**Background**

Crews who look after ski areas, forest paths and remote masts carry tools, pumps and instruments over ground where a wheeled cart sinks. They want a radio-controlled, rubber-tracked crawler chassis, onto which they bolt their own flat deck. One person walks behind it. It travels between sites on a light trailer. We expect to build 24 a year to order.

**Goals**

- Carry 300 kg on the deck at 3 km/h.
- Climb 20 degrees loaded, slower if need be, and hold there without power.
- Turn on the spot on dry concrete, loaded.
- Press on snow with no more than 12.5 kPa loaded, taken over the flat length and width of the tracks.
- Run for an hour at a lasting draw of 2 kW. Customers' chargers suit 48 V lithium packs.
- Obey the radio at 300 m. Brake by itself if the signal is lost.
- Let a bystander stop it by hand, without help from radio or software.

**Constraints**

- At most 2.2 m long and 1.35 m wide, to fit the trailer.
- Unladen mass at most 420 kg.
- Deck seat no higher than 750 mm, for lifting loads on by hand.
- At least 120 mm clear under the hull.
- Work in snow, mud and rain.
- A track must be changeable outdoors with hand tools.
- The deck must bolt on without drilling or welding.
- Works cost below 14,000 euros, and no more than 3,000 euros of tooling for the whole machine.

The maker is a small builder of special vehicles with a general machine and welding shop. Foundries, forges, moulders, sheet-metal firms, coaters, electronics assemblers and the usual drive and hydraulics catalogues are within reach.

The designer's answer:

**What the ground asks**

I take 370 kg for the machine, so 670 kg loaded, or 6.57 kN. Three cases size the drive, at a sprocket pitch radius of 0.16 m:

- Level ground, with rolling drag at 8.5% of weight: 0.085 × 6,570 / 2 × 0.16 = 45 N m a side.
- A 20 degree climb: 6,570 × sin 20° / 2 × 0.16 = 180 N m, plus drag, about 220 N m.
- A pivot on concrete, friction 0.8, 1.25 m of contact with a tread bar beyond each end wheel: 0.8 × 6,570 × 1.25 / 4 = 1,640 N m. Over a 0.95 m gauge that is 1,730 N a track, and with drag about 320 N m for some seconds.

A fourth case sizes the structure: a stone in the belt, or a hard pull on the tensioning spanner. I allow 15 kN on idler and sprocket.

**A belt wide enough for snow**

A 270 mm belt on 1,080 mm between the end road wheels gives 6,570 / (2 × 0.27 × 1.08) = 11.3 kPa. A 200 mm belt, stretched to use the full 2.2 m, has about 1.3 m of flat length and still presses with 12.6 kPa. The longer footprint also raises the pivot torque. I buy the 270 mm belt, 58 links of 72 mm, with aramid cords and a snow tread.

**Rigid wheels under a beam**

Seven wheel stations a side sit at 180 mm pitch on fixed axles. Swing arms would ride better, but at 3 km/h the belt takes up small stones, and arms add pivots and springs against the cost aim.

Each station has two 160 mm HDPE drums, one each side of the belt's guide lugs. A mould for them would swallow the tooling money, so they are turned from bar. Each drum is clamped to an aluminium hub with a 6205 and a 6005 sealed bearing. If one station carries the whole machine, each drum takes 3.3 kN, 30 mm beyond the sleeve's end: 99 N m on a 25 mm axle is 64 MPa. The idler's axle governs: at 15 kN, 7.5 × 30 = 225 N m makes 147 MPa, and its nut, tightened to 70 N m, adds some 36. That is 183 MPa, and normalised C45 yields at 305.

**Getting two drives into one hull**

The sprockets share an axis. Motors in line with it would need 2 × 349 mm with their brakes, before any gearbox. The hull is 512 mm wide inside, and at the full 1.35 m it would be 642. So the motors lie lengthwise ahead of right-angle boxes.

A bevel box wastes less, but the cost aim decides for a catalogue worm box, size 090, 30:1. Each side has a 2 kW, 1,500 rpm motor:

- Rated: 12.7 × 30 × 0.75 = 285 N m, against 220 on the climb.
- Peak: 570 N m running and, at 50% efficiency, 380 from rest, against 320 for the pivot.
- Speed: 50 rpm × 14 teeth × 72 mm = 50 m/min, or 3.0 km/h.
- Brake: 23 × 30 = 690 N m, against 180 on the slope.

**Keeping belt pull out of the gearbox**

The sprocket shaft has its own bearings, a 6208 and a 22208, 155 mm apart. The belt runs 58 mm outside the second. At 15 kN they carry 5.6 and 21 kN, against static ratings of 19 and 90. The 40 mm journal sees 15 × 58.5 = 880 N m, or 140 MPa. At the step to the 32 mm hub seat, 15 × 25 = 375 N m and the 570 N m peak torque make 190 MPa together, so the shaft is 42CrMo4.

Their housing passes through both walls of a 220 × 70 × 6 mm tube that is also the hull's rear corner post. The seats and flange face are machined in one set-up. A short strut leads the pull on to the rear cross tube.

**A frame of sawn tube**

A steel frame with these walls would add some 100 kg and break the mass limit. At half the walls it would pass, but 1.5 mm is less than one pitch of an ST4.8 tapping screw, so most panel screws would need a nut. Aluminium tube 3 mm thick takes the screws directly. Castings would need patterns; sawn tube needs only drill jigs and a welding jig.

The frame tubes that carry track loads are 6061-T6, which keeps 115 MPa beside a weld. The other tubes are 6063-T6; the panels and the plates that hold the axles are 5052. Two 70 × 70 × 4 cross tubes carry an 80 × 80 × 4 beam on each side. With the whole machine on one corner and half the belt overload, a cross tube reaches 45 + 51 = 96 MPa.

Panels are laser-cut, with 7 mm holes to take up weld shrinkage. The side panels lift off with the tracks on.

**Tension by spanner**

A grease cylinder needs seals and a grease gun. I use an M20 screw and two nuts: 15 N m on the thrust nut sets 3 kN, and the second nut locks it. The idler retracts 60 mm to free the belt and has 50 mm in hand for stretch.

The slide is a 40 × 40 × 4 tube. At 15 kN the belt pulls the idler back with 14.8 kN and down with 2.5. The screw lies 68 mm above the slide's axis, and at full stretch the guide's mouth is 248 mm behind the idler: 14.8 × 0.068 + 2.5 × 0.248 = 1.63 kN m. Over 6.3 cm³ that is 260 MPa, so the tube is S355; S235 would yield.

**Power, radio and the stop**

A 48 V, 50 Ah pack lies low near mid-hull in a tray, under a bent sheet bridge. One controller stands on the right side wall, the other on the bridge. Switchgear sits on a shelf at the idler end.

The mushroom switch opens battery plus and, by an auxiliary contact, the coils of both contactors and both brake relays. The brakes therefore close even while the motors generate downhill. A watchdog and loss of signal drop the same coils. A flat deck hides the mushroom switch, so each end panel has a latching stop button as well, 150 mm below the deck's seat. Both are in series with the auxiliary contact, and either one drops all four coils. The controls stay live meanwhile, so releasing a button must not free the brakes: once the core that leads back from the contacts goes dead, the interface board keeps the coils off until the operator arms it anew by radio, with the sticks at rest. The antenna stands outside the rear panel, because the aluminium hull would screen it inside.

The main battery leads are 16 mm² and motor phases 10 mm². Motor cables run through clips on a floor rail; brake, rear lamp, rear stop and antenna leads follow the bottom rails.

**Building and servicing**

Weld the hull in a jig, then the beams. Ream the axle sleeves after welding, coat, and set the deck nuts. Fit housings, gearboxes, shafts, sprockets, motors and brakes, then carrier rollers, side panels and floor. Road wheels, idlers and tracks follow, then the electrics and end panels. Gearbox screws are reached through openings in the sprocket, with the track on.

**Check against the brief**

- Payload 300 kg, 3 km/h: met. Half the load in the middle of a top rail's 1.075 m span makes 1.48 × 1.075 / 4 = 0.40 kN m; over 11 cm³ that is 36 MPa, and 6063 keeps 65 beside a weld.
- Climb and hold at 20 degrees: met by motors and brakes; grip on snow is to be tested. At 2 kW it slows: 2,000 × 0.75 / 440 N m is 33 rpm, so 2 km/h at best.
- Pivot on concrete: met from rest by 380 against 320 N m; the friction is to be tested.
- Ground pressure: met, 11.3 kPa.
- One hour at 2 kW, 48 V: met in mild weather, with 2.4 kWh; in frost the pack gives less, which is to be tested. The hour takes 83% of it; if the cold leaves less, the pack must be heated or enlarged.
- Radio at 300 m: to be tested; the receiver is rated for 1 km.
- Braking on lost signal: to be tested with the tracks off the ground.
- Hand stop: met at both ends. The mushroom switch alone would miss it as soon as a flat deck covers it. The buttons in the end panels have 40 mm heads, which leaves 150 - 20 = 130 mm for a hand below the deck; both are to be tried with a full deck on. That the machine stays braked when a button is released is to be tested.
- Size: met, 1,980 × 1,220 mm, and 2,030 long with the idlers at full stretch.
- Mass: met. The pieces add up to nearly 370 kg.
- Deck seat: met, 650 mm. The mushroom button stands 10 mm higher and the lamps' screws 6, so a flat deck can't lie on the rails yet. Either the switch and the lamps, with their brackets and screws, must be set lower, or the rails need strips more than 10 mm thick, for which the 750 mm limit leaves room.
- Clearance: met, 145 mm under the end lips.
- Weather: missed for the bare hull. Wheels, shafts and control box are sealed and the floor drains, but contactors, relays, motors and brakes lie open to rain until a deck covers them. Before release the hull must get a lift-off sheet cover of its own beneath the deck, with openings for the mushroom button and for the deck's brackets, which rise from the four nuts inside the hull; how well it keeps out rain, and how warm motors and brakes run under it, are to be tested. Two things must be worked out first: its height, since leads above the shelf rise to within 3 mm of the deck's seat, and how to close the rear bracket openings while no deck is on, since they come over the motors and brakes.
- Track change by hand tools: to be tested.
- Deck fixing: open. Four M8 nuts under the top rails, 800 × 582 mm apart, spare drilling and welding, but the deck must first clear the button, and the brackets up from the nuts aren't in the model yet.
- Cost and tooling: not costed; both must be worked out against 14,000 and 3,000 euros before release. Sawn tube, turned drums, worm boxes and rigid axles serve them.

I accept a hard ride, and the worm's losses as shorter range. The model still lacks the hull's own sheet cover, the deck's brackets and a deck seat clear of the mushroom button.

design.py (build123d, millimetres) builds the pieces and their assembly, and ends with product, the parts list, where each made piece names the folder of its shop programs. Its other words: bodies: what moves as one, the first standing still; joins: how the copies of a body hold; joints: a tree, each at 0 in the pose drawn; stops: copies that meet at the end of a range; couples: gears, screws, belts and cables; rolls: how it runs on the floor; cables: drawn only; order: each copy with the way it comes from, and how far; show: about six seconds of the product at work; along: threaded on before the wire is fixed; carries: the load of its use; yearly: how many are made in a year; spec: the ratings, loads, sizes and flows of such a product; drives: what moves each axis; tools: tool points with their payload. Part 1 of 4:

FILE: design.py
"""Rubber-tracked crawler chassis: open aluminium hull, rigid running gear, two braked 48 V worm drives.

X runs from the idler end to the sprocket end, right is -Y, and the tread stands on z = 0.
"""
import math
from itertools import accumulate

from build123d import *


# ---------------------------------------------------------------- hull frame and panels
HULL_L, HULL_TOP, HULL_BOTTOM = 1846, 650, 180
PANEL_T, FRAME_Y = 2, 326
TUBE, RAIL_H, TUBE_R = 70, 50, 3
WALL, CROSS_WALL, CAP_T, FLOOR_T, FLOOR_RAIL_H = 3, 4, 3, 3, 20
MID_X, FRAME_L = HULL_L / 2, HULL_L - 2 * PANEL_T
RAIL_Y, INNER_Y = FRAME_Y - TUBE / 2, FRAME_Y - TUBE
CORNER_X, CROSS_X = PANEL_T + TUBE / 2, (380, 1455)
DRIVE_POST_W, DRIVE_POST_WALL = 220, 6  # each rear corner post is one wide tube that holds the sprocket's housing
DRIVE_POST_X = HULL_L - PANEL_T - DRIVE_POST_W / 2
BOTTOM_RAIL_L = FRAME_L - TUBE - DRIVE_POST_W
BOTTOM_RAIL_X = PANEL_T + TUBE + BOTTOM_RAIL_L / 2
CROSS_Z0 = HULL_BOTTOM + RAIL_H
CROSS_Z1, POST_TOP = CROSS_Z0 + TUBE, HULL_TOP - RAIL_H
OUTRIGGER_Y = 540
FLOOR_RAIL_X = (CORNER_X, 1230, HULL_L - CORNER_X)
FLOOR_INSET, BEAD_ROOM = 12, 6
LIP_ANGLE, LIP_L, LIP_Z = 20, 35, 179
PILOT, PANEL_HOLE, VENT = 3.8, 5.5, 5  # pilot and clearance for ST4.8 tapping screws, which bite two pitches of a 3 mm wall
DRIVE_POST_PILOT = 4.3  # the same screws form a shallower thread in the drive post's thick wall
FRAME_HOLE = 7  # clearance that takes up the welded frame's shrinkage
SCREW_EDGE, SCREW_TOP_Z, SCREW_LOW_Z = 24, 638, 205
SIDE_TOP_X = [SCREW_EDGE + k * (HULL_L - 2 * SCREW_EDGE) / 5 for k in range(6)]
SIDE_LOW_X = (280, 1560)
SIDE_CORNER_Z = 445
SIDE_FOOT_Z, SIDE_POST_Z, SIDE_TAIL_Z = 230, 372, 380  # inside the track's loop, so that the panel comes off with the track on
END_TOP_Y, END_Y, END_Z = 160, 304, (215, 400, 585)
FLOOR_SCREW_X = [BOTTOM_RAIL_X + 290 * (k - 2.5) for k in range(6)]
FLOOR_SCREW_Y = 150
DRAIN_X, DRAIN_Y, DRAIN_D = (330, 730, 1035, 1520), 235, 10  # two for each bay of the open hull
DECK_NUT_X, DECK_NUT_D, DECK_NUT_L = [MID_X + s * 400 for s in (-1, 1)], 11, 16  # M8 under the top rails, for the brackets of a deck
CLIP_X = [MID_X + 270 * k for k in (-1, 0, 1)]  # cable clips on the bottom rails
LOOM_CLIP_Y, CLIP_REACH, CLIP_T, CLIP_W = 50, 19, 1.5, 12
LEAD_CLIP, PAIR_CLIP, BUNDLE_CLIP, LOOM_CLIP = 4, 9, 16, 20  # bores for one lead, for two, for four, and for a motor's phase and Hall cables

# ---------------------------------------------------------------- track
TRACK_Y, TRACK_W, PITCH, LINKS = 475, 270, 72, 58
BELT_T, TREAD_H = 28, 20
CORD = 8  # depth of the aramid cords under the running face
BAR_BASE, BAR_TOP, BAR_MID, BAR_END, BAR_SWEEP, BAR_SINK, BAR_END_SLOPE = 37, 16, 31, 133, 48, 5, 12
NOTCH_DEPTH, NOTCH_TOP, NOTCH_FLOOR = 13, 13, 4
MID_NOTCHES = ((-10, 28), (10, -28))  # place across the track, and slant
WING_NOTCHES = ((52, -32), (69, 22), (103, -8))
WINDOW_L, WINDOW_W = 35, 28
EDGE_MARK_W, EDGE_MARK_DEPTH, EDGE_MARK_H = 3, 1, 20  # the mould leaves two marks a pitch on each edge
GUIDE_LUG_Y, GUIDE_LUG_W, GUIDE_LUG_L, GUIDE_LUG_H = 29, 24, 32, 22
CREST_X, CREST_R, SAG_X, SAG_R = 290, 700, 1090, 3000  # the stiff belt bows off the idler and sags behind the carrier roller
NOSE_BOW, TAIL_BOW = 400, 250  # radii in which it leaves the ground

# ---------------------------------------------------------------- running gear
WHEEL_D, WHEEL_X0, WHEEL_PITCH, WHEELS = 160, 375, 180, 7
WHEEL_SINK = 0.5  # the machine's weight presses the wheels into the belt
WHEEL_Z = TREAD_H + BELT_T + WHEEL_D / 2 - WHEEL_SINK
WHEEL_X = [WHEEL_X0 + k * WHEEL_PITCH for k in range(WHEELS)]
CARRIER_X, CARRIER_Z = 930, 333
IDLER_D, IDLER_X, IDLER_Z = 250, 117, 270
DRUM_IN, DRUM_OUT, DRUM_EDGE = 45, 113, 3  # from the track's centre plane
CAP_D, CAP_H, CAP_PCD, CAP_SCREWS, CAP_SCREW_L = 125, 6, 108, 3, 40
CAP_HOLE, CAP_SINK = 4.5, 9.2
CAP_TURNS = (100, 10, 15, 105, 105, 100, 110, 80, 25)  # where the first screw of each outer cap stands
BEARING_BORE, BEARING_D, BEARING_W, INBOARD_D, INBOARD_W = 25, 52, 15, 47, 12  # 6205-2RS, and 6005-2RS nearer the beam
SEAT_GRIP = 0.025  # of the aluminium hub on the outer rings, which lasts to 60 C
BARREL_D, BARREL_BACK_D, BARREL_END, DRUM_BORE = 62, 56, DRUM_OUT - 0.5, 61.9
FLANGE_D, FLANGE_Z, FLANGE_T = 120, 79, 7  # the cap's screws clamp the drum to the hub's flange
NOSE_Z, NOSE_BORE, LIP_RELIEF_D = 38, 37, 42  # the hub's nose runs closely round the sleeve and keeps mud off the seal
DRUM_DISH, IDLER_DISH, DRUM_HOLE, DRUM_WEB = FLANGE_D + 1, 200, 4.2, FLANGE_Z + FLANGE_T
CAP_SPIGOT, CAP_POCKET, CAP_FLOOR = 51.7, 42, DRUM_OUT + 2.5
SLEEVE_END, SPACER_L, SPACER_D, SPACER_BORE, SPACER_EDGE = 49, 22, 31, 25.2, 0.4
SPACER_COLLAR_D, SPACER_COLLAR = 46, (2, 5)  # it centres the spacer in the hub for the axle
BEARING_Z = (SLEEVE_END, SLEEVE_END + INBOARD_W + SPACER_L)
STACK_END = BEARING_Z[1] + BEARING_W
AXLE_D, AXLE_END, AXLE_THREAD, AXLE_PITCH, AXLE_NECK, AXLE_RELIEF = 24.98, 113.5, 20, 1.5, 17.6, 3
AXLE_SHOULDER = STACK_END - 2  # the nut clamps the bearing before its washer meets the shoulder
AXLE_HEAD_D, AXLE_HEAD_H, AXLE_KEY, AXLE_SOCKET, AXLE_PILOT = 32, 14, 14, 9, (14.3, 12)  # a hexagon key holds the axle while its nut is tightened to 70 N m
SLEEVE_D, SLEEVE_COLLAR = 36, 40
BEAM, BEAM_X0, BEAM_TOP = 80, CROSS_X[0] - TUBE / 2, 270
BEAM_WALL, GUIDE_WALL, SLIDE_WALL = 4, 4.5, 4
BEAM_X1, BEAM_BOTTOM = CROSS_X[1] + TUBE / 2, BEAM_TOP - BEAM
PLATE_T, CHEEK_Y, CHEEK_R, CHEEK_WEB, CHEEK_FILLET, CARRIER_FOOT = 8, 22, 30, 25, 20, 100
WELD_PLAY = 0.3  # of a laser-cut seat on what is welded into it
CHEEK_HOLE = SLEEVE_D + WELD_PLAY
WING_Y, WING_KNEE, WING_FOOT_Z = 345, 45, 212  # the nose cap runs on along the cross tube, and leads the beam's twist into it

# ---------------------------------------------------------------- tensioner
GUIDE, GUIDE_X0, GUIDE_X1 = 50, 315, 640
GUIDE_SLOT, SLOT_R = GUIDE + 0.08, 6  # the slot is milled to suit each lot of tube
COLLAR, COLLAR_L, COLLAR_WALL = 60, BEAM_X0 - PLATE_T - GUIDE_X0, 4.5
COLLAR_Z = IDLER_Z + (GUIDE - COLLAR) / 2 + COLLAR_WALL  # it slips on with 1 mm of play and is welded as it lies
SLIDE, HEAD = 40, 50
HEAD_W = 60
RETRACT = 60  # from the taut track to the end of the guide
SLIDE_X0, SLIDE_X1 = IDLER_X + HEAD / 2, GUIDE_X1 - RETRACT
# The track is set to 3 kN on the idler: 15 N m on the thrust nut, and the top run sags 5 mm behind the carrier roller. Peak drive raises this to 8 kN.
# Slide, lugs, guide, sprocket shaft and bearings also bear the 15 kN of a hard pull on the spanner, or of a stone in the belt.
TENSION_Z, TENSION_D, TENSION_PITCH, TENSION_L = 338, 20, 2.5, 240  # an open spanner has 35 mm under the axis
THRUST_X, THRUST_T, THRUST_W, THRUST_HOLE = 365, 25, 44, 22
THRUST_FOOT, THRUST_FOOT_T = (20, 45), 8  # before and behind the lug; welded aluminium needs this foot
LUG_X, LUG_T, LUG_W, LUG_FOOT, LUG_FOOT_T = 223, 25, 34, (45, 0), 24
LUG_TOP, LUG_R = 20, 4
WASHER_T, NUT_H, THIN_NUT_H = 3, 18, 10

# ---------------------------------------------------------------- sprocket and its shaft, by distance from the hull's centre plane
SPROCKET_X, SPROCKET_Z = 1722, 305
TEETH = 14
ROOT_R = TEETH * PITCH / (2 * math.pi) - CORD
SPROCKET_T, TOOTH_H, TOOTH_BASE, TOOTH_TIP = 15, 22, 30, 11
RELIEF_D, RELIEF_R, RELIEFS = 72, 95, 6  # a key reaches the gearbox's screws through them
HUB_D, HUB_FLANGE_D, HUB_FLANGE_T, HUB_Y0, HUB_Y1, HUB_PCD, HUB_BOLTS = 60, 116, 12, 450, 530, 88, 6
HUB_SEAT = TRACK_Y - SPROCKET_T / 2
HUB_BORE, END_WASHER_D, END_WASHER_T, END_BOLT_L = 32, 45, 10, 35
SHAFT_D, JOURNAL_D, SHAFT_COLLAR_D, SHAFT_TIP_D = 34.97, 40.02, 47, HUB_BORE - 0.02
SHAFT_Y0, SHAFT_Y1, SHAFT_TAP, JOURNAL_R, TIP_R = 110, HUB_Y1 - 2, 28, 1, 1.5
# A 6208-2RS by the gearbox and a greased 22208 by the sprocket: 15 kN on the belt asks 5.6 and 21 kN of their static 19 and 90.
SHAFT_BEARING_BORE, SHAFT_BEARING_D, SHAFT_BEARING_W, SHAFT_BEARING_Y = 40, 80, (18, 23), (252, 405)
SHAFT_FLOAT = 0.3  # between the housing's shoulder and the cover
GEAR_KEY, HUB_KEY = (178, 100, 10, 8, 5), (491, 70, 10, 8, 5)  # DIN 6885 A: middle, length, width, height, depth in the shaft
KEY_ROOM = 3.3  # depth of a DIN 6885 keyway in the hub
HOUSING_FLANGE_D, HOUSING_FLANGE_T, HOUSING_D, HOUSING_BORE, HOUSING_Y1 = 160, 14, 99.92, 70, 431
POST_BORE, SPOT_FACE_D, SPOT_FACE, DRIVER_HOLE = 100, HOUSING_FLANGE_D + 4, 0.5, 17
FLANGE_SEAT = INNER_Y + SPOT_FACE
HOUSING_Y0, SEAT_D = FLANGE_SEAT - HOUSING_FLANGE_T, SHAFT_BEARING_D + 0.02  # H7 for the standing outer rings
COVER_T, COVER_PCD, COVER_SCREWS, COVER_BORE, COVER_TAP = 12, 90, 4, 44, 12
SEAL_D, SEAL_W = 55, 7  # DIN 3760 40 x 55 x 7
DRIVE_NOTCH = 120  # in the side panel, round the housing and the way to its screws

# ---------------------------------------------------------------- gear motor: size 090 worm box with an IEC 80 B5 input
RATIO, WORM_RISE, GEAR_HALF, GEAR_TOP, GEAR_W, GEAR_FACE, GEAR_REACH = 30, 90, 103, 135, 120, 65, 130
GEAR_SPIGOT, GEAR_PCD, GEAR_BOLTS = 110, 130, 4
HOLLOW_D, HOLLOW_HALF, WORM_WHEEL_D, WORM_WHEEL_W, WORM_D = 50, 70, 142, 36, 36
B5_D, B5_T, B5_PCD, B5_SPIGOT = 200, 12, 165, 130
MOTOR_D, MOTOR_L, MOTOR_SHAFT, ROTOR_D = 146, 277, 19, 80
MOTOR_Y, MOTOR_Z, MOTOR_X = HOUSING_Y0 - GEAR_FACE, SPROCKET_Z + WORM_RISE, SPROCKET_X - GEAR_REACH
GLAND_Z, GLAND_RISE, GLAND_REACH = (195, 232), 16, 26
EYE_Z, EYE_LEAN, EYE_D, EYE_T, STRAP_W, STRAP_ARC = 85, 70, 24, 6, 16, 40  # the lifting eye leans from the top toward the hull's middle
BRAKE_D, BRAKE_L, BRAKE_PCD, BRAKE_BORE, BRAKE_SEAT, LEVER_H = 165, 72, 132, 62, 64, 205
BRAKE_BOLTS = (30, 150, 270)
BRAKE_PORT = (0, -BRAKE_D / 2, 50)
SMALL_GLAND, LARGE_GLAND, GLAND_L, GLAND_THREAD = (12, 15), (16, 19), 17, 6  # thread and width across flats

# ---------------------------------------------------------------- electrics
LAMP_W, LAMP_H, LAMP_D, LAMP_X, LAMP_Z, LAMP_Y, LAMP_SCREW_Z = 152, 60, 26, -5, 622, 67, 18  # a knock sets the heads of its screws against the panel
STRIP_T, STRIP_W, STRIP_R, STRIP_SCREW_X = 1.5, 14, 3, 22
LEAD_Y, LEAD_Z, LEAD_HOLE = 56, 480, 9
PORTS, PORT_D, PORT_HOLE, WHIP_L = {"antenna": (-150, 500), "charger": (-70, 480)}, 20, 20.5, 140  # in the rear panel
BUTTON_Y, BUTTON_Z, BUTTON_D, BUTTON_HOLE, BUTTON_BACK, BUTTON_TRAVEL = 150, 500, 22, 22.5, 36, 4  # a stop button in each end panel, where a hand reaches it below the deck
SHEET_T, SHEET_R, SHELF_Z = 3, 3, 533
SHELF_X0, SHELF_X1, SHELF_Y, SHELF_LIP_Z, SHELF_LIP = 80, 400, 254, 572, 25
LEDGE, LEDGE_X0, LEDGE_X1 = 30, 12, 405
SHELF_SCREW_X, SHELF_SCREW_Y = (100, 370), 240
TIP_HOLE = 8  # in the ledge, for the tip of a screw in the shelf
STOP_X, STOP_Y, STOP_Z, STOP_EARS, STOP_SLOT, STOP_TRAVEL = 210, 218, 612, 20, 22, 8
BRACKET_W, BRACKET_WEB, BRACKET_TOP, BRACKET_FOOT, BRACKET_SCREW = 64, -30, 28, 66, (52, 20)
CONTACTORS, CONTACTOR_EARS = ((262, -118, 0), (262, 118, 0)), 37  # x, y and turn on the shelf
RELAYS, RELAY_EARS = ((192, -175, 90), (195, 78, 90)), 35
FUSES, FUSE_EARS = ((160, -20, 0), (152, 190, 0)), 53
FUSE_BLOCK, BLOCK_EARS = (110, -150, 0), 55
CONVERTER, CONVERTER_EARS, LAMP_CLIP = (108, -30, 0), 38, (108, 26)
RECEIVER, RECEIVER_EARS = (345, -165, 0), 30
BOX_AT, BOX_W, BOX_L, BOX_H, BOX_WALL, BOX_FLOOR, BOX_R, LID_H = (349, 0), 88, 180, 56, 4, 3, 8, 8
BOX_CORNERS = [(a * (BOX_W / 2 - BOX_R), b * (BOX_L / 2 - BOX_R)) for a in (-1, 1) for b in (-1, 1)]
BOX_TAP, BOSS_D, BOSS_TAP, BOX_GLAND_Z = 10, 7, 6, 42
BOARD_W, BOARD_L, BOARD_T, BOARD_CORNER, BOARD_EDGE, BOARD_Z = 70, 130, 1.6, 3, 5, 8
BOARD_HOLES = [(a * (BOARD_W / 2 - BOARD_EDGE), b * (BOARD_L / 2 - BOARD_EDGE)) for a in (-1, 1) for b in (-1, 1)]
# Keyed sockets on the board, of another type for each kind of lead, and the glands before them
FRONT_PLUGS = {name: (-20, 20 * (k - 2)) for k, name in enumerate(("right relay", "supply", "front lamp", "left relay", "stop"))}
END_PLUGS = {"right contactor": (-16, -56), "receiver": (16, -56), "left contactor": (-16, 56), "rear lamp": (0, 56), "bus": (16, 56)}
PLUGS, GLAND_SPREAD = FRONT_PLUGS | END_PLUGS, 1.3
BATTERY_X, BATTERY_L, BATTERY_W, BATTERY_H = 730, 420, 300, 188
BATTERY_Z = HULL_BOTTOM + FLOOR_RAIL_H + SHEET_T
BATTERY_RAIL_X, TRAY_LIP, BRIDGE_L, BRIDGE_FOOT, BRIDGE_SCREW_Y = (620, 840), 36, 290, 36, 184
PAD_T, PAD_W, PAD_L, PAD_SQUEEZE, PAD_X = 10, 30, 280, 3, 120
END_SQUEEZE, TRAY_Y, TRAY_SCREW_Y = 0.5, 220, 208  # the end pads only locate the pack, which lifts out of its fixed tray
HANDLE_X, HANDLE_W, HANDLE_H, HANDLE_D = 178, 130, 48, 14
RIVET_NUT_D, RIVET_NUT_L, TRAY_HOLE, FOOT_HOLE = 9, 11, 15, 7.5
BRIDGE_Z = BATTERY_Z + BATTERY_H + PAD_T - PAD_SQUEEZE + SHEET_T
BRIDGE_Y = BATTERY_W / 2 + PAD_T - PAD_SQUEEZE + SHEET_T
CONTROLLER_L, CONTROLLER_W, CONTROLLER_H, CONTROLLER_BASE, CONTROLLER_EARS = 200, 150, 65, 5, (70, 67)
WALL_CONTROLLER, FLAT_CONTROLLER = (740, 447), (735, -30)
MOUNT_W, MOUNT_Y = 160, 322
SOCKET_X, SOCKET_Z = 88, 48
SOCKETS = {"plus": -48, "minus": -28, "phases": -6, "hall": 15, "bus in": 32, "bus out": 49}

SIDES = {"right": -1, "left": 1}
UP, DOWN, AFT, FORE = Vector(0, 0, 1), Vector(0, 0, -1), Vector(1, 0, 0), Vector(-1, 0, 0)
LEFT, RIGHT = Vector(0, 1, 0), Vector(0, -1, 0)
BASE = (Align.CENTER, Align.CENTER, Align.MIN)


# ================================================================ features that many pieces share
def polar(radius, angles):
    return [(radius * math.cos(math.radians(a)), radius * math.sin(math.radians(a))) for a in angles]


def spread(count, first=0):
    return [first + k * 360 / count for k in range(count)]


def drill(holes):
    """Cuts holes given as (mouth, direction, diameter, depth)."""
    for mouth, along, d, depth in holes:
        with Locations(Plane(mouth, z_dir=along)):
            Cylinder(d / 2, depth, align=BASE, mode=Mode.SUBTRACT)


def tap_drill(d):
    """The drill for a coarse thread, and how far it goes beyond the thread."""
    return {5: (4.2, 2.5), 12: (10.2, 5)}[d]


def blind_taps(mouths, d, depth):
    core, beyond = tap_drill(d)
    drill([hole for mouth in mouths for hole in ((mouth, DOWN, d, depth), (mouth, DOWN, core, depth + beyond))])


def rod(start, along, d, length, mode=Mode.ADD):
    with Locations(Plane(start, z_dir=along)):
        Cylinder(d / 2, length, align=BASE, mode=mode)


def block(x0, x1, y0, y1, z0, z1, mode=Mode.ADD):
    with Locations(((x0 + x1) / 2, (y0 + y1) / 2, (z0 + z1) / 2)):
        Box(abs(x1 - x0), abs(y1 - y0), abs(z1 - z0), mode=mode)


def box_section(plane, w, h, wall, r=TUBE_R):
    with BuildSketch(plane) as section:
        RectangleRounded(w, h, r) if r else Rectangle(w, h)
        Rectangle(w - 2 * wall, h - 2 * wall, mode=Mode.SUBTRACT)
    return section.sketch


def half_section(points):
    """The (radius, z) outline of a round piece."""
    with BuildSketch(Plane.XZ) as section:
        Polygon(*points, align=None)
    return section.sketch


def bent_section(plane, points, t, r):
    """A bent sheet seen on edge: points are the corners of its middle line, r is the inner radius."""
    with BuildSketch(plane) as section:
        with BuildLine() as middle:
            FilletPolyline(*points, radius=r + t / 2)
        trace(middle.line, line_width=t)
    return section.sketch


def wall_hole(mouth, along, d=PILOT, wall=WALL):
    return (mouth, tuple(along), d, wall + 1)


# ================================================================ hull frame: welded aluminium tube, rails along their own X, posts along Z
TOP_RAIL_HOLES = [*(wall_hole((x - MID_X, -TUBE / 2, SCREW_TOP_Z - HULL_TOP + RAIL_H / 2), LEFT) for x in SIDE_TOP_X), *(wall_hole((x - MID_X, 0, -RAIL_H / 2), UP, DECK_NUT_D) for x in DECK_NUT_X)]
BOTTOM_RAIL_HOLES = [*(wall_hole((x - BOTTOM_RAIL_X, s * TUBE / 2, SCREW_LOW_Z - HULL_BOTTOM - RAIL_H / 2), RIGHT * s) for x in SIDE_LOW_X for s in (-1, 1)),  # one rail serves either side
                     *(wall_hole((x - BOTTOM_RAIL_X, 0, -RAIL_H / 2), UP) for x in FLOOR_SCREW_X), *(wall_hole((x - BOTTOM_RAIL_X, 0, RAIL_H / 2), DOWN) for x in CLIP_X)]
END_RAIL_HOLES = [hole for s in (-1, 1) for hole in (wall_hole((s * END_TOP_Y, TUBE / 2, SCREW_TOP_Z - HULL_TOP + RAIL_H / 2), RIGHT), wall_hole((s * LAMP_Y, CORNER_X - STRIP_SCREW_X, RAIL_H / 2), DOWN))]
FLOOR_PILOTS = [wall_hole((s * FLOOR_SCREW_Y, 0, -FLOOR_RAIL_H / 2), UP) for s in (-1, 1)]
FLOOR_RAIL_HOLES = FLOOR_PILOTS + [wall_hole((s * LOOM_CLIP_Y, 0, FLOOR_RAIL_H / 2), DOWN) for s in (-1, 1)]
BATTERY_RAIL_HOLES = FLOOR_PILOTS + [wall_hole((s * y, 0, FLOOR_RAIL_H / 2), DOWN, d) for s in (-1, 1) for y, d in ((BRIDGE_SCREW_Y, RIVET_NUT_D), (TRAY_SCREW_Y, PILOT))]
MID_POST_HOLES = [wall_hole((0, -TUBE / 2, SIDE_POST_Z - CROSS_Z1), LEFT)]
CROSS_HOLES = [wall_hole((0, 0, -TUBE / 2), UP, VENT, CROSS_WALL)]
REAR_CROSS_HOLES = [*CROSS_HOLES, wall_hole((-CLIP_REACH, 0, TUBE / 2), DOWN, PILOT, CROSS_WALL)]
STRUT_L, STRUT_HOLES = DRIVE_POST_X - DRIVE_POST_W / 2 - BEAM_X1, [wall_hole((0, 0, TUBE / 2), DOWN, VENT, CROSS_WALL)]
BEAM_HOLES = [wall_hole((x - BEAM_X0, 0, -BEAM / 2), UP, VENT, BEAM_WALL) for x in (WHEEL_X[0] + WHEEL_PITCH / 2, WHEEL_X[-1] - WHEEL_PITCH / 2)]
FRONT_CROSS_Y, COPE_Y = TRACK_Y - GUIDE / 2, TRACK_Y - BEAM / 2
SEAT_X, SEAT_Z = SPROCKET_X - DRIVE_POST_X, SPROCKET_Z - HULL_BOTTOM
GEAR_HOLES = polar(GEAR_PCD / 2, spread(GEAR_BOLTS, 45))


def corner_post_holes(side):
    return [*(wall_hole((-TUBE / 2, side * (END_Y - RAIL_Y), z - HULL_BOTTOM), AFT) for z in END_Z),
            *(wall_hole((SCREW_EDGE - CORNER_X, side * TUBE / 2, z - HULL_BOTTOM), RIGHT * side) for z in (SIDE_FOOT_Z, SIDE_CORNER_Z))]


def drive_post_holes(side):
    """In its rear and outer walls: pilots for the panels, and the way in for the gearbox's screws."""
    return [*(wall_hole((DRIVE_POST_W / 2, side * (END_Y - RAIL_Y), z - HULL_BOTTOM), FORE, DRIVE_POST_PILOT, DRIVE_POST_WALL) for z in END_Z),
            *(wall_hole((HULL_L - SCREW_EDGE - DRIVE_POST_X, side * TUBE / 2, z - HULL_BOTTOM), RIGHT * side, DRIVE_POST_PILOT, DRIVE_POST_WALL) for z in (SIDE_FOOT_Z, SIDE_TAIL_Z)),
            *(wall_hole((SEAT_X + x, side * TUBE / 2, SEAT_Z + z), RIGHT * side, DRIVER_HOLE, DRIVE_POST_WALL) for x, z in GEAR_HOLES)]


def rail(length, height, wall, holes):
    with BuildPart() as tube:
        extrude(box_section(Plane.YZ, TUBE, height, wall), length / 2, both=True)
        drill(holes)
    return tube.part


def post(length, holes):
    with BuildPart() as tube:
        extrude(box_section(Plane.XY, TUBE, TUBE, WALL), length)
        drill(holes)
    return tube.part


def make_top_rail():
    return rail(FRAME_L, RAIL_H, WALL, TOP_RAIL_HOLES)


def make_bottom_rail():
    return rail(BOTTOM_RAIL_L, RAIL_H, WALL, BOTTOM_RAIL_HOLES)


def make_end_rail():
    return rail(2 * INNER_Y, RAIL_H, WALL, END_RAIL_HOLES)


def make_floor_rail():
    return rail(2 * INNER_Y, FLOOR_RAIL_H, WALL, FLOOR_RAIL_HOLES)


def make_battery_rail():
    return rail(2 * INNER_Y, FLOOR_RAIL_H, WALL, BATTERY_RAIL_HOLES)


def make_right_corner_post():
    return post(POST_TOP - HULL_BOTTOM, corner_post_holes(-1))


def make_left_corner_post():
    return post(POST_TOP - HULL_BOTTOM, corner_post_holes(1))


def drive_post(side):
    """Both seats of the housing and the face for its flange lie on this one tube, well away from its seams."""
    with BuildPart() as tube:
        extrude(box_section(Plane.XY, DRIVE_POST_W, TUBE, DRIVE_POST_WALL), POST_TOP - HULL_BOTTOM)
        seat, out = Vector(SEAT_X, -side * TUBE / 2, SEAT_Z), LEFT * side
        drill([(seat, out, SPOT_FACE_D, SPOT_FACE), (seat, out, POST_BORE, TUBE), *((seat + Vector(x, 0, z), out, 11, DRIVE_POST_WALL) for x, z in GEAR_HOLES)])
        drill(drive_post_holes(side))
    return tube.part


def make_right_drive_post():
    return drive_post(-1)


def make_left_drive_post():
    return drive_post(1)


def make_drive_strut():
    """Leads the track's pull from the drive post into the rear cross tube"""
    return rail(STRUT_L, TUBE, CROSS_WALL, STRUT_HOLES)


def make_mid_post():
    return post(POST_TOP - CROSS_Z1, MID_POST_HOLES)


def make_rear_cross_tube():
    return rail(2 * OUTRIGGER_Y, TUBE, CROSS_WALL, REAR_CROSS_HOLES)


def make_front_cross_tube():
    with BuildPart() as tube:
        extrude(box_section(Plane.YZ, TUBE, TUBE, CROSS_WALL), FRONT_CROSS_Y, both=True)
        for s in (-1, 1):  # each end is coped over its beam
            block(s * COPE_Y, s * FRONT_CROSS_Y, -TUBE / 2, TUBE / 2, -TUBE / 2, BEAM_TOP - CROSS_Z0 - TUBE / 2, Mode.SUBTRACT)
        drill(CROSS_HOLES)
    return tube.part


def make_beam():
    with BuildPart() as beam:
        extrude(box_section(Plane.YZ, BEAM, BEAM, BEAM_WALL), BEAM_X1 - BEAM_X0)
        with BuildSketch(Plane.XY.offset(BEAM / 2)):  # the tension guide is let into the top
            RectangleRounded(2 * (GUIDE_X1 + CAP_T + SLOT_R - BEAM_X0), GUIDE_SLOT, SLOT_R)
        extrude(amount=-BEAM_WALL, mode=Mode.SUBTRACT)
        block(BEAM_X1 - TUBE - BEAM_X0, BEAM_X1 - BEAM_X0, -BEAM / 2, BEAM / 2, CROSS_Z0 - BEAM_TOP + BEAM / 2, BEAM / 2, Mode.SUBTRACT)  # seat of the rear cross tube
        drill(BEAM_HOLES)
    return beam.part


def end_cap(w, h):
    with BuildPart() as cap:
        with BuildSketch():
            RectangleRounded(w, h, TUBE_R)
        extrude(amount=CAP_T)
    return cap.part


def make_outrigger_cap():
    return end_cap(TUBE, TUBE)


def make_guide_cap():
    return end_cap(GUIDE, GUIDE)


def make_beam_tail_cap():
    return end_cap(BEAM, CROSS_Z0 - BEAM_BOTTOM)


def make_beam_nose_cap():
    """Origin under the beam's middle; its wing, toward +X, lies on the front of the cross tube."""
    half, wing, gap = BEAM / 2, TRACK_Y - WING_Y, (GUIDE + WELD_PLAY) / 2
    floor, top, low, high, foot = (z - BEAM_BOTTOM for z in (IDLER_Z - gap, BEAM_TOP, CROSS_Z0, CROSS_Z1, WING_FOOT_Z))
    with BuildPart() as cap:
        with BuildSketch() as outline:
            Polygon((-half, 0), (half, 0), (half, foot), (half + WING_KNEE, low), (wing, low), (wing, high), (gap, high), (gap, floor), (-gap, floor), (-gap, top), (-half, top), align=None)
            fillet(outline.vertices(), TUBE_R)
        extrude(amount=PLATE_T)
    return cap.part


def make_wheel_cheek():
    """One of the two plates under each beam that carry the axle sleeves; its origin is the first axle."""
    span, rise = WHEEL_X[-1] - WHEEL_X0, BEAM_BOTTOM - WHEEL_Z
    with BuildPart() as cheek:
        with BuildSketch() as outline:
            with Locations((span / 2, rise - CHEEK_WEB / 2)):
                Rectangle(span + 2 * CHEEK_R, CHEEK_WEB)
            with Locations((span / 2, 0)), GridLocations(WHEEL_PITCH, 0, WHEELS, 1):
                Rectangle(2 * CHEEK_R, rise, align=(Align.CENTER, Align.MIN))
                Circle(CHEEK_R)
                Circle(CHEEK_HOLE / 2, mode=Mode.SUBTRACT)
            fillet([v for v in outline.vertices() if abs(v.Y - rise + CHEEK_WEB) < 0.01 and 0 < v.X < span], CHEEK_FILLET)
        extrude(amount=PLATE_T)
    return cheek.part


def make_carrier_cheek():
    drop = CARRIER_Z - BEAM_TOP
    lean = math.degrees(math.acos(CHEEK_R / math.hypot(CARRIER_FOOT / 2, drop)) - math.atan2(drop, CARRIER_FOOT / 2))
    with BuildPart() as cheek:
        with BuildSketch():
            Circle(CHEEK_R)
            Polygon((-CARRIER_FOOT / 2, -drop), (CARRIER_FOOT / 2, -drop), *polar(CHEEK_R, (lean, 180 - lean)), align=None)
            Circle(CHEEK_HOLE / 2, mode=Mode.SUBTRACT)
        extrude(amount=PLATE_T)
    return cheek.part


def mirrored(points):
    return points + [(r, -z) for r, z in reversed(points)]


SLEEVE_OUTLINE = [(SPACER_D / 2, SLEEVE_END), (SLEEVE_D / 2, SLEEVE_END - 2), (SLEEVE_D / 2, CHEEK_Y), (SLEEVE_COLLAR / 2, CHEEK_Y)]


def make_axle_sleeve():
    with BuildPart() as sleeve:
        revolve(half_section(mirrored([(BEARING_BORE / 2, SLEEVE_END - 0.5), (BEARING_BORE / 2 + 0.5, SLEEVE_END), *SLEEVE_OUTLINE])), Axis.Z)
    return sleeve.part


def make_controller_mount():
    with BuildPart() as plate:
        with BuildSketch():
            with Locations((0, (CROSS_Z0 + POST_TOP) / 2 - WALL_CONTROLLER[1])):
                Rectangle(MOUNT_W, POST_TOP - CROSS_Z0)
            with GridLocations(2 * CONTROLLER_EARS[1], 2 * CONTROLLER_EARS[0], 2, 2):
                Circle(5 / 2, mode=Mode.SUBTRACT)
        extrude(amount=PLATE_T)
    return plate.part


# ================================================================ panels
SIDE_SCREWS = [*((x, SCREW_TOP_Z) for x in SIDE_TOP_X), *((SCREW_EDGE, z) for z in (SIDE_FOOT_Z, SIDE_CORNER_Z)), *((HULL_L - SCREW_EDGE, z) for z in (SIDE_FOOT_Z, SIDE_TAIL_Z)),
               *((x, SIDE_POST_Z) for x in CROSS_X), *((x, SCREW_LOW_Z) for x in SIDE_LOW_X)]
END_SCREWS = [(s * y, z) for s in (-1, 1) for y, z in ((END_TOP_Y, SCREW_TOP_Z), *((END_Y, z) for z in END_Z))]
FLOOR_SCREWS = [(x, s * y) for s in (-1, 1) for x, y in (*((x, RAIL_Y) for x in FLOOR_SCREW_X), *((x, FLOOR_SCREW_Y) for x in (*FLOOR_RAIL_X, *BATTERY_RAIL_X)))]


def make_side_panel():
    with BuildPart() as panel:
        with BuildSketch():
            with Locations((MID_X, (HULL_TOP + HULL_BOTTOM) / 2)):
                RectangleRounded(FRAME_L, HULL_TOP - HULL_BOTTOM, 1)
            with Locations(*((x, HULL_BOTTOM) for x in CROSS_X)):  # the panel drops over the cross tubes and the bearing housing
                RectangleRounded(TUBE + 2 * BEAD_ROOM, 2 * (CROSS_Z1 + BEAD_ROOM - HULL_BOTTOM), BEAD_ROOM, mode=Mode.SUBTRACT)
            with Locations((SPROCKET_X, HULL_BOTTOM)):
                RectangleRounded(DRIVE_NOTCH, 2 * SEAT_Z + DRIVE_NOTCH, BEAD_ROOM, mode=Mode.SUBTRACT)
            with Locations(*SIDE_SCREWS):
                Circle(FRAME_HOLE / 2, mode=Mode.SUBTRACT)
        extrude(amount=PANEL_T)
    return panel.part


LIP_TIP = (PANEL_T / 2 + LIP_L * math.sin(math.radians(LIP_ANGLE)), LIP_Z - LIP_L * math.cos(math.radians(LIP_ANGLE)))
END_PANEL_LINE = [(PANEL_T / 2, HULL_TOP), (PANEL_T / 2, LIP_Z), LIP_TIP]
END_PANEL_HOLES = [*(((0, y, z), FRAME_HOLE) for y, z in END_SCREWS), ((0, LEAD_Y, LEAD_Z), LEAD_HOLE), ((0, BUTTON_Y, BUTTON_Z), BUTTON_HOLE)]
REAR_PANEL_HOLES = END_PANEL_HOLES + [((0, y, z), PORT_HOLE) for y, z in PORTS.values()]


def lipped_panel(holes):
    with BuildPart() as panel:
        extrude(bent_section(Plane.XZ, END_PANEL_LINE, PANEL_T, PANEL_T), FRAME_Y + PANEL_T, both=True)
        drill([(mouth, AFT, d, PANEL_T) for mouth, d in holes])
    return panel.part


def make_end_panel():
    return lipped_panel(END_PANEL_HOLES)


def make_rear_panel():
    return lipped_panel(REAR_PANEL_HOLES)


def make_floor():
    with BuildPart() as floor:
        with BuildSketch():
            with Locations((MID_X, 0)):
                RectangleRounded(HULL_L - 2 * FLOOR_INSET, 2 * FRAME_Y, 5)
            with Locations(*FLOOR_SCREWS):
                Circle(FRAME_HOLE / 2, mode=Mode.SUBTRACT)
            with Locations(*((x, s * y) for x, y in (*((x, DRAIN_Y) for x in DRAIN_X), (DRIVE_POST_X, RAIL_Y)) for s in (-1, 1))):
                Circle(DRAIN_D / 2, mode=Mode.SUBTRACT)
        extrude(amount=FLOOR_T)
    return floor.part


# ================================================================ wheels: z is the distance from the track's centre plane
CAP_HOLES = polar(CAP_PCD / 2, spread(CAP_SCREWS))
OUTER_SEAT, INBOARD_SEAT = (BEARING_D - SEAT_GRIP) / 2, (INBOARD_D - SEAT_GRIP) / 2
WHEEL_HUB_BORE = [(OUTER_SEAT + 1, BARREL_END), (OUTER_SEAT, BARREL_END - 1), (OUTER_SEAT, BEARING_Z[1]), (INBOARD_SEAT + 0.3, BEARING_Z[1]), (INBOARD_SEAT + 0.3, SLEEVE_END + INBOARD_W + 2),
                  (INBOARD_SEAT, SLEEVE_END + INBOARD_W + 1), (INBOARD_SEAT, SLEEVE_END), (LIP_RELIEF_D / 2, SLEEVE_END), (LIP_RELIEF_D / 2, SLEEVE_END - 1.5), (NOSE_BORE / 2, SLEEVE_END - 1.5)]
WHEEL_HUB_MOUTH = [(NOSE_BORE / 2 + 1, NOSE_Z), (NOSE_BORE / 2, NOSE_Z + 1)]
WHEEL_HUB_FRONT = [(BARREL_D / 2 - 1, BARREL_END), (BARREL_D / 2, BARREL_END - 2), (BARREL_D / 2, DRUM_WEB), (FLANGE_D / 2, DRUM_WEB)]
WHEEL_HUB_BACK = [(BARREL_BACK_D / 2 - 4, NOSE_Z), (BARREL_BACK_D / 2, NOSE_Z + 8), (BARREL_BACK_D / 2, FLANGE_Z - 4), (BARREL_BACK_D / 2 + 4, FLANGE_Z), (FLANGE_D / 2, FLANGE_Z)]


def make_wheel_hub():
    """Gives each bearing a metal seat and a shoulder, and the cap's screws their threads."""
    with BuildPart() as hub:
        revolve(half_section([*WHEEL_HUB_FRONT, *reversed(WHEEL_HUB_BACK), *WHEEL_HUB_MOUTH, *reversed(WHEEL_HUB_BORE)]), Axis.Z)
        drill([((x, y, DRUM_WEB), DOWN, 4, FLANGE_T) for x, y in CAP_HOLES])
    return hub.part


def dish(d):
    return [(d / 2, DRUM_IN), (d / 2, DRUM_WEB), (DRUM_BORE / 2 + 1, DRUM_WEB), (DRUM_BORE / 2, DRUM_WEB + 1)]


def drum(d, dish_d):
    with BuildPart() as wheel:
        revolve(half_section([*dish(dish_d), (DRUM_BORE / 2, DRUM_OUT), (d / 2, DRUM_OUT), (d / 2, DRUM_IN)]), Axis.Z)
        fillet([e for e in wheel.edges().filter_by(GeomType.CIRCLE) if abs(e.radius - d / 2) < 0.01], DRUM_EDGE)
        drill([((x, y, DRUM_OUT), DOWN, DRUM_HOLE, DRUM_OUT - DRUM_WEB) for x, y in CAP_HOLES])
    return wheel.part


def make_road_wheel():
    return drum(WHEEL_D, DRUM_DISH)


def make_idler_disc():
    return drum(IDLER_D, IDLER_DISH)


CAP_FACE = DRUM_OUT + CAP_H
CAP_OUTLINE = [(CAP_SPIGOT / 2 - 0.5, STACK_END), (CAP_SPIGOT / 2, STACK_END + 0.5), (CAP_SPIGOT / 2, DRUM_OUT), (CAP_D / 2, DRUM_OUT), (CAP_D / 2, CAP_FACE - 1), (CAP_D / 2 - 1, CAP_FACE)]


def make_hub_cap():
    """Its spigot holds the outer bearing in the wheel."""
    with BuildPart() as cap:
        revolve(half_section([*CAP_OUTLINE, (0, CAP_FACE), (0, CAP_FLOOR), (CAP_POCKET / 2, CAP_FLOOR), (CAP_POCKET / 2, STACK_END)]), Axis.Z)
        with Locations(*((x, y, CAP_FACE) for x, y in CAP_HOLES)):
            CounterSinkHole(CAP_HOLE / 2, CAP_SINK / 2, CAP_H, 90)
    return cap.part


AXLE_TOP = STACK_END + AXLE_HEAD_H
AXLE_TIP = [(AXLE_THREAD / 2 - 1.2, -AXLE_END), (AXLE_THREAD / 2, 1.2 - AXLE_END), (AXLE_THREAD / 2, -AXLE_SHOULDER - AXLE_RELIEF), (AXLE_NECK / 2, -AXLE_SHOULDER - AXLE_RELIEF),
            (AXLE_NECK / 2, -AXLE_SHOULDER), (AXLE_D / 2 - 0.8, -AXLE_SHOULDER), (AXLE_D / 2, 0.8 - AXLE_SHOULDER)]
AXLE_HEAD = [(AXLE_D / 2, STACK_END), (AXLE_HEAD_D / 2, STACK_END), (AXLE_HEAD_D / 2, AXLE_TOP - 1), (AXLE_HEAD_D / 2 - 1, AXLE_TOP)]


def make_axle():
    """Its head lies on the outer wheel's bearing, and one nut draws both wheels against the sleeve."""
    with BuildPart() as axle:
        revolve(half_section([(0, -AXLE_END), *AXLE_TIP, *AXLE_HEAD, (0, AXLE_TOP)]), Axis.Z)
        drill([((0, 0, AXLE_TOP), DOWN, *AXLE_PILOT)])
        with BuildSketch(Plane.XY.offset(AXLE_TOP)):
            RegularPolygon(AXLE_KEY / 2, 6, major_radius=False)
        extrude(amount=-AXLE_SOCKET, mode=Mode.SUBTRACT)
    return axle.part


SPACER_OUTLINE = [(SPACER_D / 2, SPACER_L), (SPACER_D / 2, SPACER_COLLAR[1]), (SPACER_COLLAR_D / 2, SPACER_COLLAR[1]), (SPACER_COLLAR_D / 2, SPACER_COLLAR[0]), (SPACER_D / 2, SPACER_COLLAR[0]), (SPACER_D / 2, 0)]


def make_bearing_spacer():
    r = SPACER_BORE / 2
    with BuildPart() as spacer:
        revolve(half_section([*SPACER_OUTLINE, (r + SPACER_EDGE, 0), (r, SPACER_EDGE), (r, SPACER_L - SPACER_EDGE), (r + SPACER_EDGE, SPACER_L)]), Axis.Z)
    return spacer.part


# ================================================================ tensioner
def make_tension_guide():
    with BuildPart() as guide:
        extrude(box_section(Plane.YZ, GUIDE, GUIDE, GUIDE_WALL), GUIDE_X1 - GUIDE_X0)
    return guide.part


def make_guide_collar():
    with BuildPart() as collar:
        extrude(box_section(Plane.YZ, COLLAR, COLLAR, COLLAR_WALL), COLLAR_L)
    return collar.part


def make_slide_tube():
    with BuildPart() as slide:
        extrude(box_section(Plane.YZ, SLIDE, SLIDE, SLIDE_WALL), SLIDE_X1 - SLIDE_X0)
    return slide.part


HEAD_OUTLINE = [*SLEEVE_OUTLINE[:2], (SLEEVE_D / 2, HEAD_W / 2)]


def make_idler_head():
    """A square block whose ends are turned like the axle sleeves'."""
    with BuildPart() as head:
        revolve(half_section(mirrored([(0, SLEEVE_END), *HEAD_OUTLINE])), Axis.Z)
        Box(HEAD, HEAD, HEAD_W)
        Hole(BEARING_BORE / 2)
        chamfer([e for e in head.edges().filter_by(GeomType.CIRCLE) if abs(e.radius - BEARING_BORE / 2) < 0.01], 0.5)
    return head.part


THRUST_Z, LUG_Z = IDLER_Z + GUIDE / 2, IDLER_Z + SLIDE / 2


def footed_lug(thickness, width, rise, foot, foot_t, bore):
    """Origin under its front face; the screw's axis runs along X, so far above it."""
    with BuildPart() as lug:
        with BuildSketch(Plane.XZ) as outline:
            Rectangle(thickness, rise + LUG_TOP, align=Align.MIN)
            with Locations((-foot[0], 0)):
                Rectangle(thickness + sum(foot), foot_t, align=Align.MIN)
            fillet([v for v in outline.vertices() if abs(v.Y - foot_t) < 0.01 and -foot[0] < v.X < thickness + foot[1]], LUG_R)
        extrude(amount=width / 2, both=True)
        drill([((0, 0, rise), AFT, bore, thickness)])
    return lug.part


def make_thrust_lug():
    return footed_lug(THRUST_T, THRUST_W, TENSION_Z - THRUST_Z, THRUST_FOOT, THRUST_FOOT_T, THRUST_HOLE)


def make_slide_lug():
    return footed_lug(LUG_T, LUG_W, TENSION_Z - LUG_Z, LUG_FOOT, LUG_FOOT_T, TENSION_D)


# ================================================================ sprocket drive: z is the distance from the hull's centre plane
HUB_HOLES = polar(HUB_PCD / 2, spread(HUB_BOLTS))
COVER_HOLES = polar(COVER_PCD / 2, spread(COVER_SCREWS, 45))
BEARING_END = SHAFT_BEARING_Y[1] + SHAFT_BEARING_W[1]


def make_sprocket():
    """The belt's running face lies on the root circle, and the teeth enter its windows."""
    with BuildPart() as sprocket:
        with BuildSketch() as outline:
            Circle(ROOT_R)
            with PolarLocations(ROOT_R, TEETH):
                Polygon((-2, -TOOTH_BASE / 2), (TOOTH_H, -TOOTH_TIP / 2), (TOOTH_H, TOOTH_TIP / 2), (-2, TOOTH_BASE / 2), align=None)
            fillet(outline.vertices(), 4)
            Circle(HUB_D / 2 + 0.25, mode=Mode.SUBTRACT)
            with PolarLocations(RELIEF_R, RELIEFS, 180 / RELIEFS):
                Circle(RELIEF_D / 2, mode=Mode.SUBTRACT)
            with Locations(*HUB_HOLES):
                Circle(11 / 2, mode=Mode.SUBTRACT)
        extrude(amount=SPROCKET_T)
    return sprocket.part


HUB_OUTLINE = [(HUB_D / 2 - 1, HUB_Y1), (HUB_D / 2, HUB_Y1 - 1), (HUB_D / 2, HUB_SEAT), (HUB_FLANGE_D / 2 - 1, HUB_SEAT), (HUB_FLANGE_D / 2, HUB_SEAT - 1), (HUB_FLANGE_D / 2, HUB_SEAT - HUB_FLANGE_T + 1),
               (HUB_FLANGE_D / 2 - 1, HUB_SEAT - HUB_FLANGE_T), (HUB_D / 2, HUB_SEAT - HUB_FLANGE_T), (HUB_D / 2, HUB_Y0 + 1), (HUB_D / 2 - 1, HUB_Y0)]
HUB_MOUTH = TIP_R + 0.1


def make_sprocket_hub():
    r = HUB_BORE / 2
    with BuildPart() as hub:
        revolve(half_section([*HUB_OUTLINE, (r + HUB_MOUTH, HUB_Y0), (r, HUB_Y0 + HUB_MOUTH), (r, HUB_Y1 - 0.5), (r + 0.5, HUB_Y1)]), Axis.Z)
        block(0, r + KEY_ROOM, -HUB_KEY[2] / 2, HUB_KEY[2] / 2, HUB_Y0, HUB_Y1, Mode.SUBTRACT)
        drill([((x, y, HUB_SEAT), DOWN, 10, HUB_FLANGE_T) for x, y in HUB_HOLES])
    return hub.part


def make_end_washer():
    with BuildPart() as washer:
        Cylinder(END_WASHER_D / 2, END_WASHER_T, align=BASE)
        Hole(13 / 2)
    return washer.part

INNER_JOURNAL = (SHAFT_BEARING_Y[0] - 3, SHAFT_BEARING_Y[0] + SHAFT_BEARING_W[0])
SHAFT_OUTLINE = [(SHAFT_TIP_D / 2 - 1, SHAFT_Y1), (SHAFT_TIP_D / 2, SHAFT_Y1 - 1), (SHAFT_TIP_D / 2, HUB_Y0), (JOURNAL_D / 2 - 0.6, HUB_Y0), (JOURNAL_D / 2, HUB_Y0 - 2), (JOURNAL_D / 2, SHAFT_BEARING_Y[1]),
                 (SHAFT_COLLAR_D / 2, SHAFT_BEARING_Y[1]), (SHAFT_COLLAR_D / 2, INNER_JOURNAL[1]), (JOURNAL_D / 2, INNER_JOURNAL[1]), (JOURNAL_D / 2, INNER_JOURNAL[0] + 2),
                 (JOURNAL_D / 2 - 0.6, INNER_JOURNAL[0]), (SHAFT_D / 2, INNER_JOURNAL[0]), (SHAFT_D / 2, SHAFT_Y0 + 1), (SHAFT_D / 2 - 1, SHAFT_Y0)]
SHAFT_FILLETS = {(SHAFT_TIP_D / 2, HUB_Y0): TIP_R, (JOURNAL_D / 2, SHAFT_BEARING_Y[1]): JOURNAL_R, (JOURNAL_D / 2, INNER_JOURNAL[1]): JOURNAL_R, (SHAFT_D / 2, INNER_JOURNAL[0]): TIP_R}
KEY_SEATS = ((GEAR_KEY, SHAFT_D / 2), (HUB_KEY, SHAFT_TIP_D / 2))


def key_outline(key, radius):
    middle, length, width, _, depth = key
    with BuildSketch(Plane((radius - depth, 0, middle), x_dir=UP, z_dir=AFT)) as outline:
        SlotOverall(length, width)
    return outline.sketch


def make_drive_shaft():
    with BuildPart() as shaft:
        revolve(half_section([(0, SHAFT_Y1), *SHAFT_OUTLINE, (0, SHAFT_Y0)]), Axis.Z)
        for corner, radius in SHAFT_FILLETS.items():
            fillet([e for e in shaft.edges().filter_by(GeomType.CIRCLE) if math.dist((e.radius, e.arc_center.Z), corner) < 0.01], radius)
        for key, radius in KEY_SEATS:
            extrude(key_outline(key, radius), key[3], mode=Mode.SUBTRACT)
        blind_taps([(0, 0, SHAFT_Y1)], 12, SHAFT_TAP)
    return shaft.part


def make_key(key, radius):
    with BuildPart() as piece:
        extrude(key_outline(key, radius), key[3])
    return piece.part


HOUSING_OUTLINE = [(HOUSING_D / 2 - 1, HOUSING_Y1), (HOUSING_D / 2, HOUSING_Y1 - 1), (HOUSING_D / 2, FLANGE_SEAT), (HOUSING_FLANGE_D / 2 - 1, FLANGE_SEAT), (HOUSING_FLANGE_D / 2, FLANGE_SEAT - 1),
                   (HOUSING_FLANGE_D / 2, HOUSING_Y0)]
HOUSING_SEAT = [(SEAT_D / 2 + 1, HOUSING_Y1), (SEAT_D / 2, HOUSING_Y1 - 1), (SEAT_D / 2, SHAFT_BEARING_Y[0]), (HOUSING_BORE / 2, SHAFT_BEARING_Y[0])]
HOUSING_RECESS = [(GEAR_SPIGOT / 2 + 0.5, HOUSING_Y0), (GEAR_SPIGOT / 2, HOUSING_Y0 + 0.5), (GEAR_SPIGOT / 2, HOUSING_Y0 + 4), (HOUSING_BORE / 2, HOUSING_Y0 + 4)]


def make_bearing_housing():
    """Its recess and bolt circle mate with the side face of a size 090 worm box."""
    with BuildPart() as housing:
        revolve(half_section([*HOUSING_OUTLINE, *HOUSING_RECESS, *reversed(HOUSING_SEAT)]), Axis.Z)
        drill([((x, y, HOUSING_Y0), UP, 11, HOUSING_FLANGE_T) for x, y in GEAR_HOLES])
        blind_taps([(x, y, HOUSING_Y1) for x, y in COVER_HOLES], 5, COVER_TAP)
    return housing.part


COVER_FACE, COVER_SPIGOT, COVER_NOSE = HOUSING_Y1 + COVER_T, SHAFT_BEARING_D - 0.1, BEARING_END + SHAFT_FLOAT
COVER_OUTLINE = [(COVER_SPIGOT / 2 - 0.5, COVER_NOSE), (COVER_SPIGOT / 2, COVER_NOSE + 0.5), (COVER_SPIGOT / 2, HOUSING_Y1), (HOUSING_D / 2, HOUSING_Y1), (HOUSING_D / 2, COVER_FACE - 1), (HOUSING_D / 2 - 1, COVER_FACE)]
COVER_SEAT = [(SEAL_D / 2 + 0.5, COVER_FACE), (SEAL_D / 2, COVER_FACE - 1), (SEAL_D / 2, COVER_FACE - SEAL_W), (COVER_BORE / 2, COVER_FACE - SEAL_W)]
COVER_RECESS = [(HOUSING_BORE / 2, COVER_NOSE), (HOUSING_BORE / 2, HOUSING_Y1), (COVER_BORE / 2, HOUSING_Y1)]


def make_seal_cover():
    with BuildPart() as cover:
        revolve(half_section([*COVER_OUTLINE, *COVER_SEAT, *reversed(COVER_RECESS)]), Axis.Z)
        drill([((x, y, COVER_FACE), DOWN, 5.5, COVER_T) for x, y in COVER_HOLES])
    return cover.part


# ================================================================ track: bought, drawn as it lies on its wheels
TOP_RUN, BOTTOM_RUN = CARRIER_Z + WHEEL_D / 2, TREAD_H + BELT_T
TRACK_CIRCLES = [(SPROCKET_X, SPROCKET_Z, ROOT_R), (SAG_X, TOP_RUN + SAG_R, -SAG_R), (CREST_X, TOP_RUN - CREST_R, CREST_R), (IDLER_X, IDLER_Z, IDLER_D / 2),
                 (WHEEL_X[0], BOTTOM_RUN + NOSE_BOW, NOSE_BOW), (WHEEL_X[-1], BOTTOM_RUN + TAIL_BOW, TAIL_BOW)]


def track_spans(depth):
    """The belt's line at a depth under its running face: (start, heading, length, curvature) of each arc and straight."""
    circles = [(x, z, r + depth) for x, z, r in TRACK_CIRCLES]
    pairs = list(zip(circles, circles[1:] + circles[:1]))
    gaps = [math.dist(a[:2], b[:2]) for a, b in pairs]
    headings = [math.atan2(b[1] - a[1], b[0] - a[0]) - math.asin((b[2] - a[2]) / gap) for (a, b), gap in zip(pairs, gaps)]
    spans = []
    for k, ((x, z, r), following) in enumerate(pairs):
        before, after = headings[k - 1], headings[k]
        turn = (after - before) % math.tau if r > 0 else -((before - after) % math.tau)
        spans.append(((x + r * math.sin(before), z - r * math.cos(before)), before, r * turn, 1 / r))
        spans.append(((x + r * math.sin(after), z - r * math.cos(after)), after, math.sqrt(gaps[k] ** 2 - (following[2] - r) ** 2), 0))
    return spans


def along_span(span, s):
    (x, z), heading, _, bend = span
    if not bend:
        return (x + s * math.cos(heading), z + s * math.sin(heading)), heading
    turned = heading + s * bend
    return (x + (math.sin(turned) - math.sin(heading)) / bend, z - (math.cos(turned) - math.cos(heading)) / bend), turned


CORD_LINE = track_spans(CORD)
CORD_STARTS = [0, *accumulate(span[2] for span in CORD_LINE)]
LINK = CORD_STARTS[-1] / LINKS
FIRST_WINDOW = LINK / 2
SPROCKET_TURN = math.degrees(along_span(CORD_LINE[0], FIRST_WINDOW)[1]) - 90


def track_station(s, depth):
    """A place on the belt: X along it, Z out of the tread."""
    s %= CORD_STARTS[-1]
    k = max(i for i, start in enumerate(CORD_STARTS[:-1]) if start <= s)
    (x, z), heading = along_span(CORD_LINE[k], s - CORD_STARTS[k])
    out = Vector(math.sin(heading), 0, -math.cos(heading))
    return Plane(Vector(x, 0, z) + out * (depth - CORD), x_dir=(math.cos(heading), 0, math.sin(heading)), z_dir=out).location


def track_loop(depth):
    with BuildSketch(Plane.XZ) as loop:
        with BuildLine():
            for span in track_spans(depth):
                points = [along_span(span, span[2] * f)[0] for f in (0, 0.5, 1)]
                ThreePointArc(*points) if span[3] else Line(points[0], points[2])
        make_face()
    return loop.sketch


def tread_bar(y0, y1, sweep, notches):
    """One straight length of a chevron bar, which slanted notches cut into blocks."""
    with BuildPart() as bar:
        with BuildSketch(Plane.XZ.offset(-y0)):
            with Locations((-sweep / 2, 0)):
                Polygon((-BAR_BASE / 2, -BAR_SINK), (BAR_BASE / 2, -BAR_SINK), (BAR_TOP / 2, TREAD_H), (-BAR_TOP / 2, TREAD_H), align=None)
        run = Vector(sweep, y1 - y0, 0)
        extrude(amount=run.length, dir=run.normalized())
        for y, slant in notches:
            across = Vector(1, 0, 0).rotate(Axis.Z, slant)
            with BuildSketch(Plane((sweep * ((y - y0) / (y1 - y0) - 0.5), y, TREAD_H), x_dir=UP.cross(across), z_dir=across)):
                Polygon((-NOTCH_FLOOR / 2, -NOTCH_DEPTH), (NOTCH_FLOOR / 2, -NOTCH_DEPTH), (NOTCH_TOP / 2, 1), (-NOTCH_TOP / 2, 1), align=None)
            extrude(amount=BAR_BASE, both=True, mode=Mode.SUBTRACT)
        if sweep:
            split(bisect_by=Plane((0, y1, -BAR_SINK), z_dir=(0, TREAD_H + BAR_SINK, BAR_END_SLOPE)), keep=Keep.BOTTOM)
    return bar.part
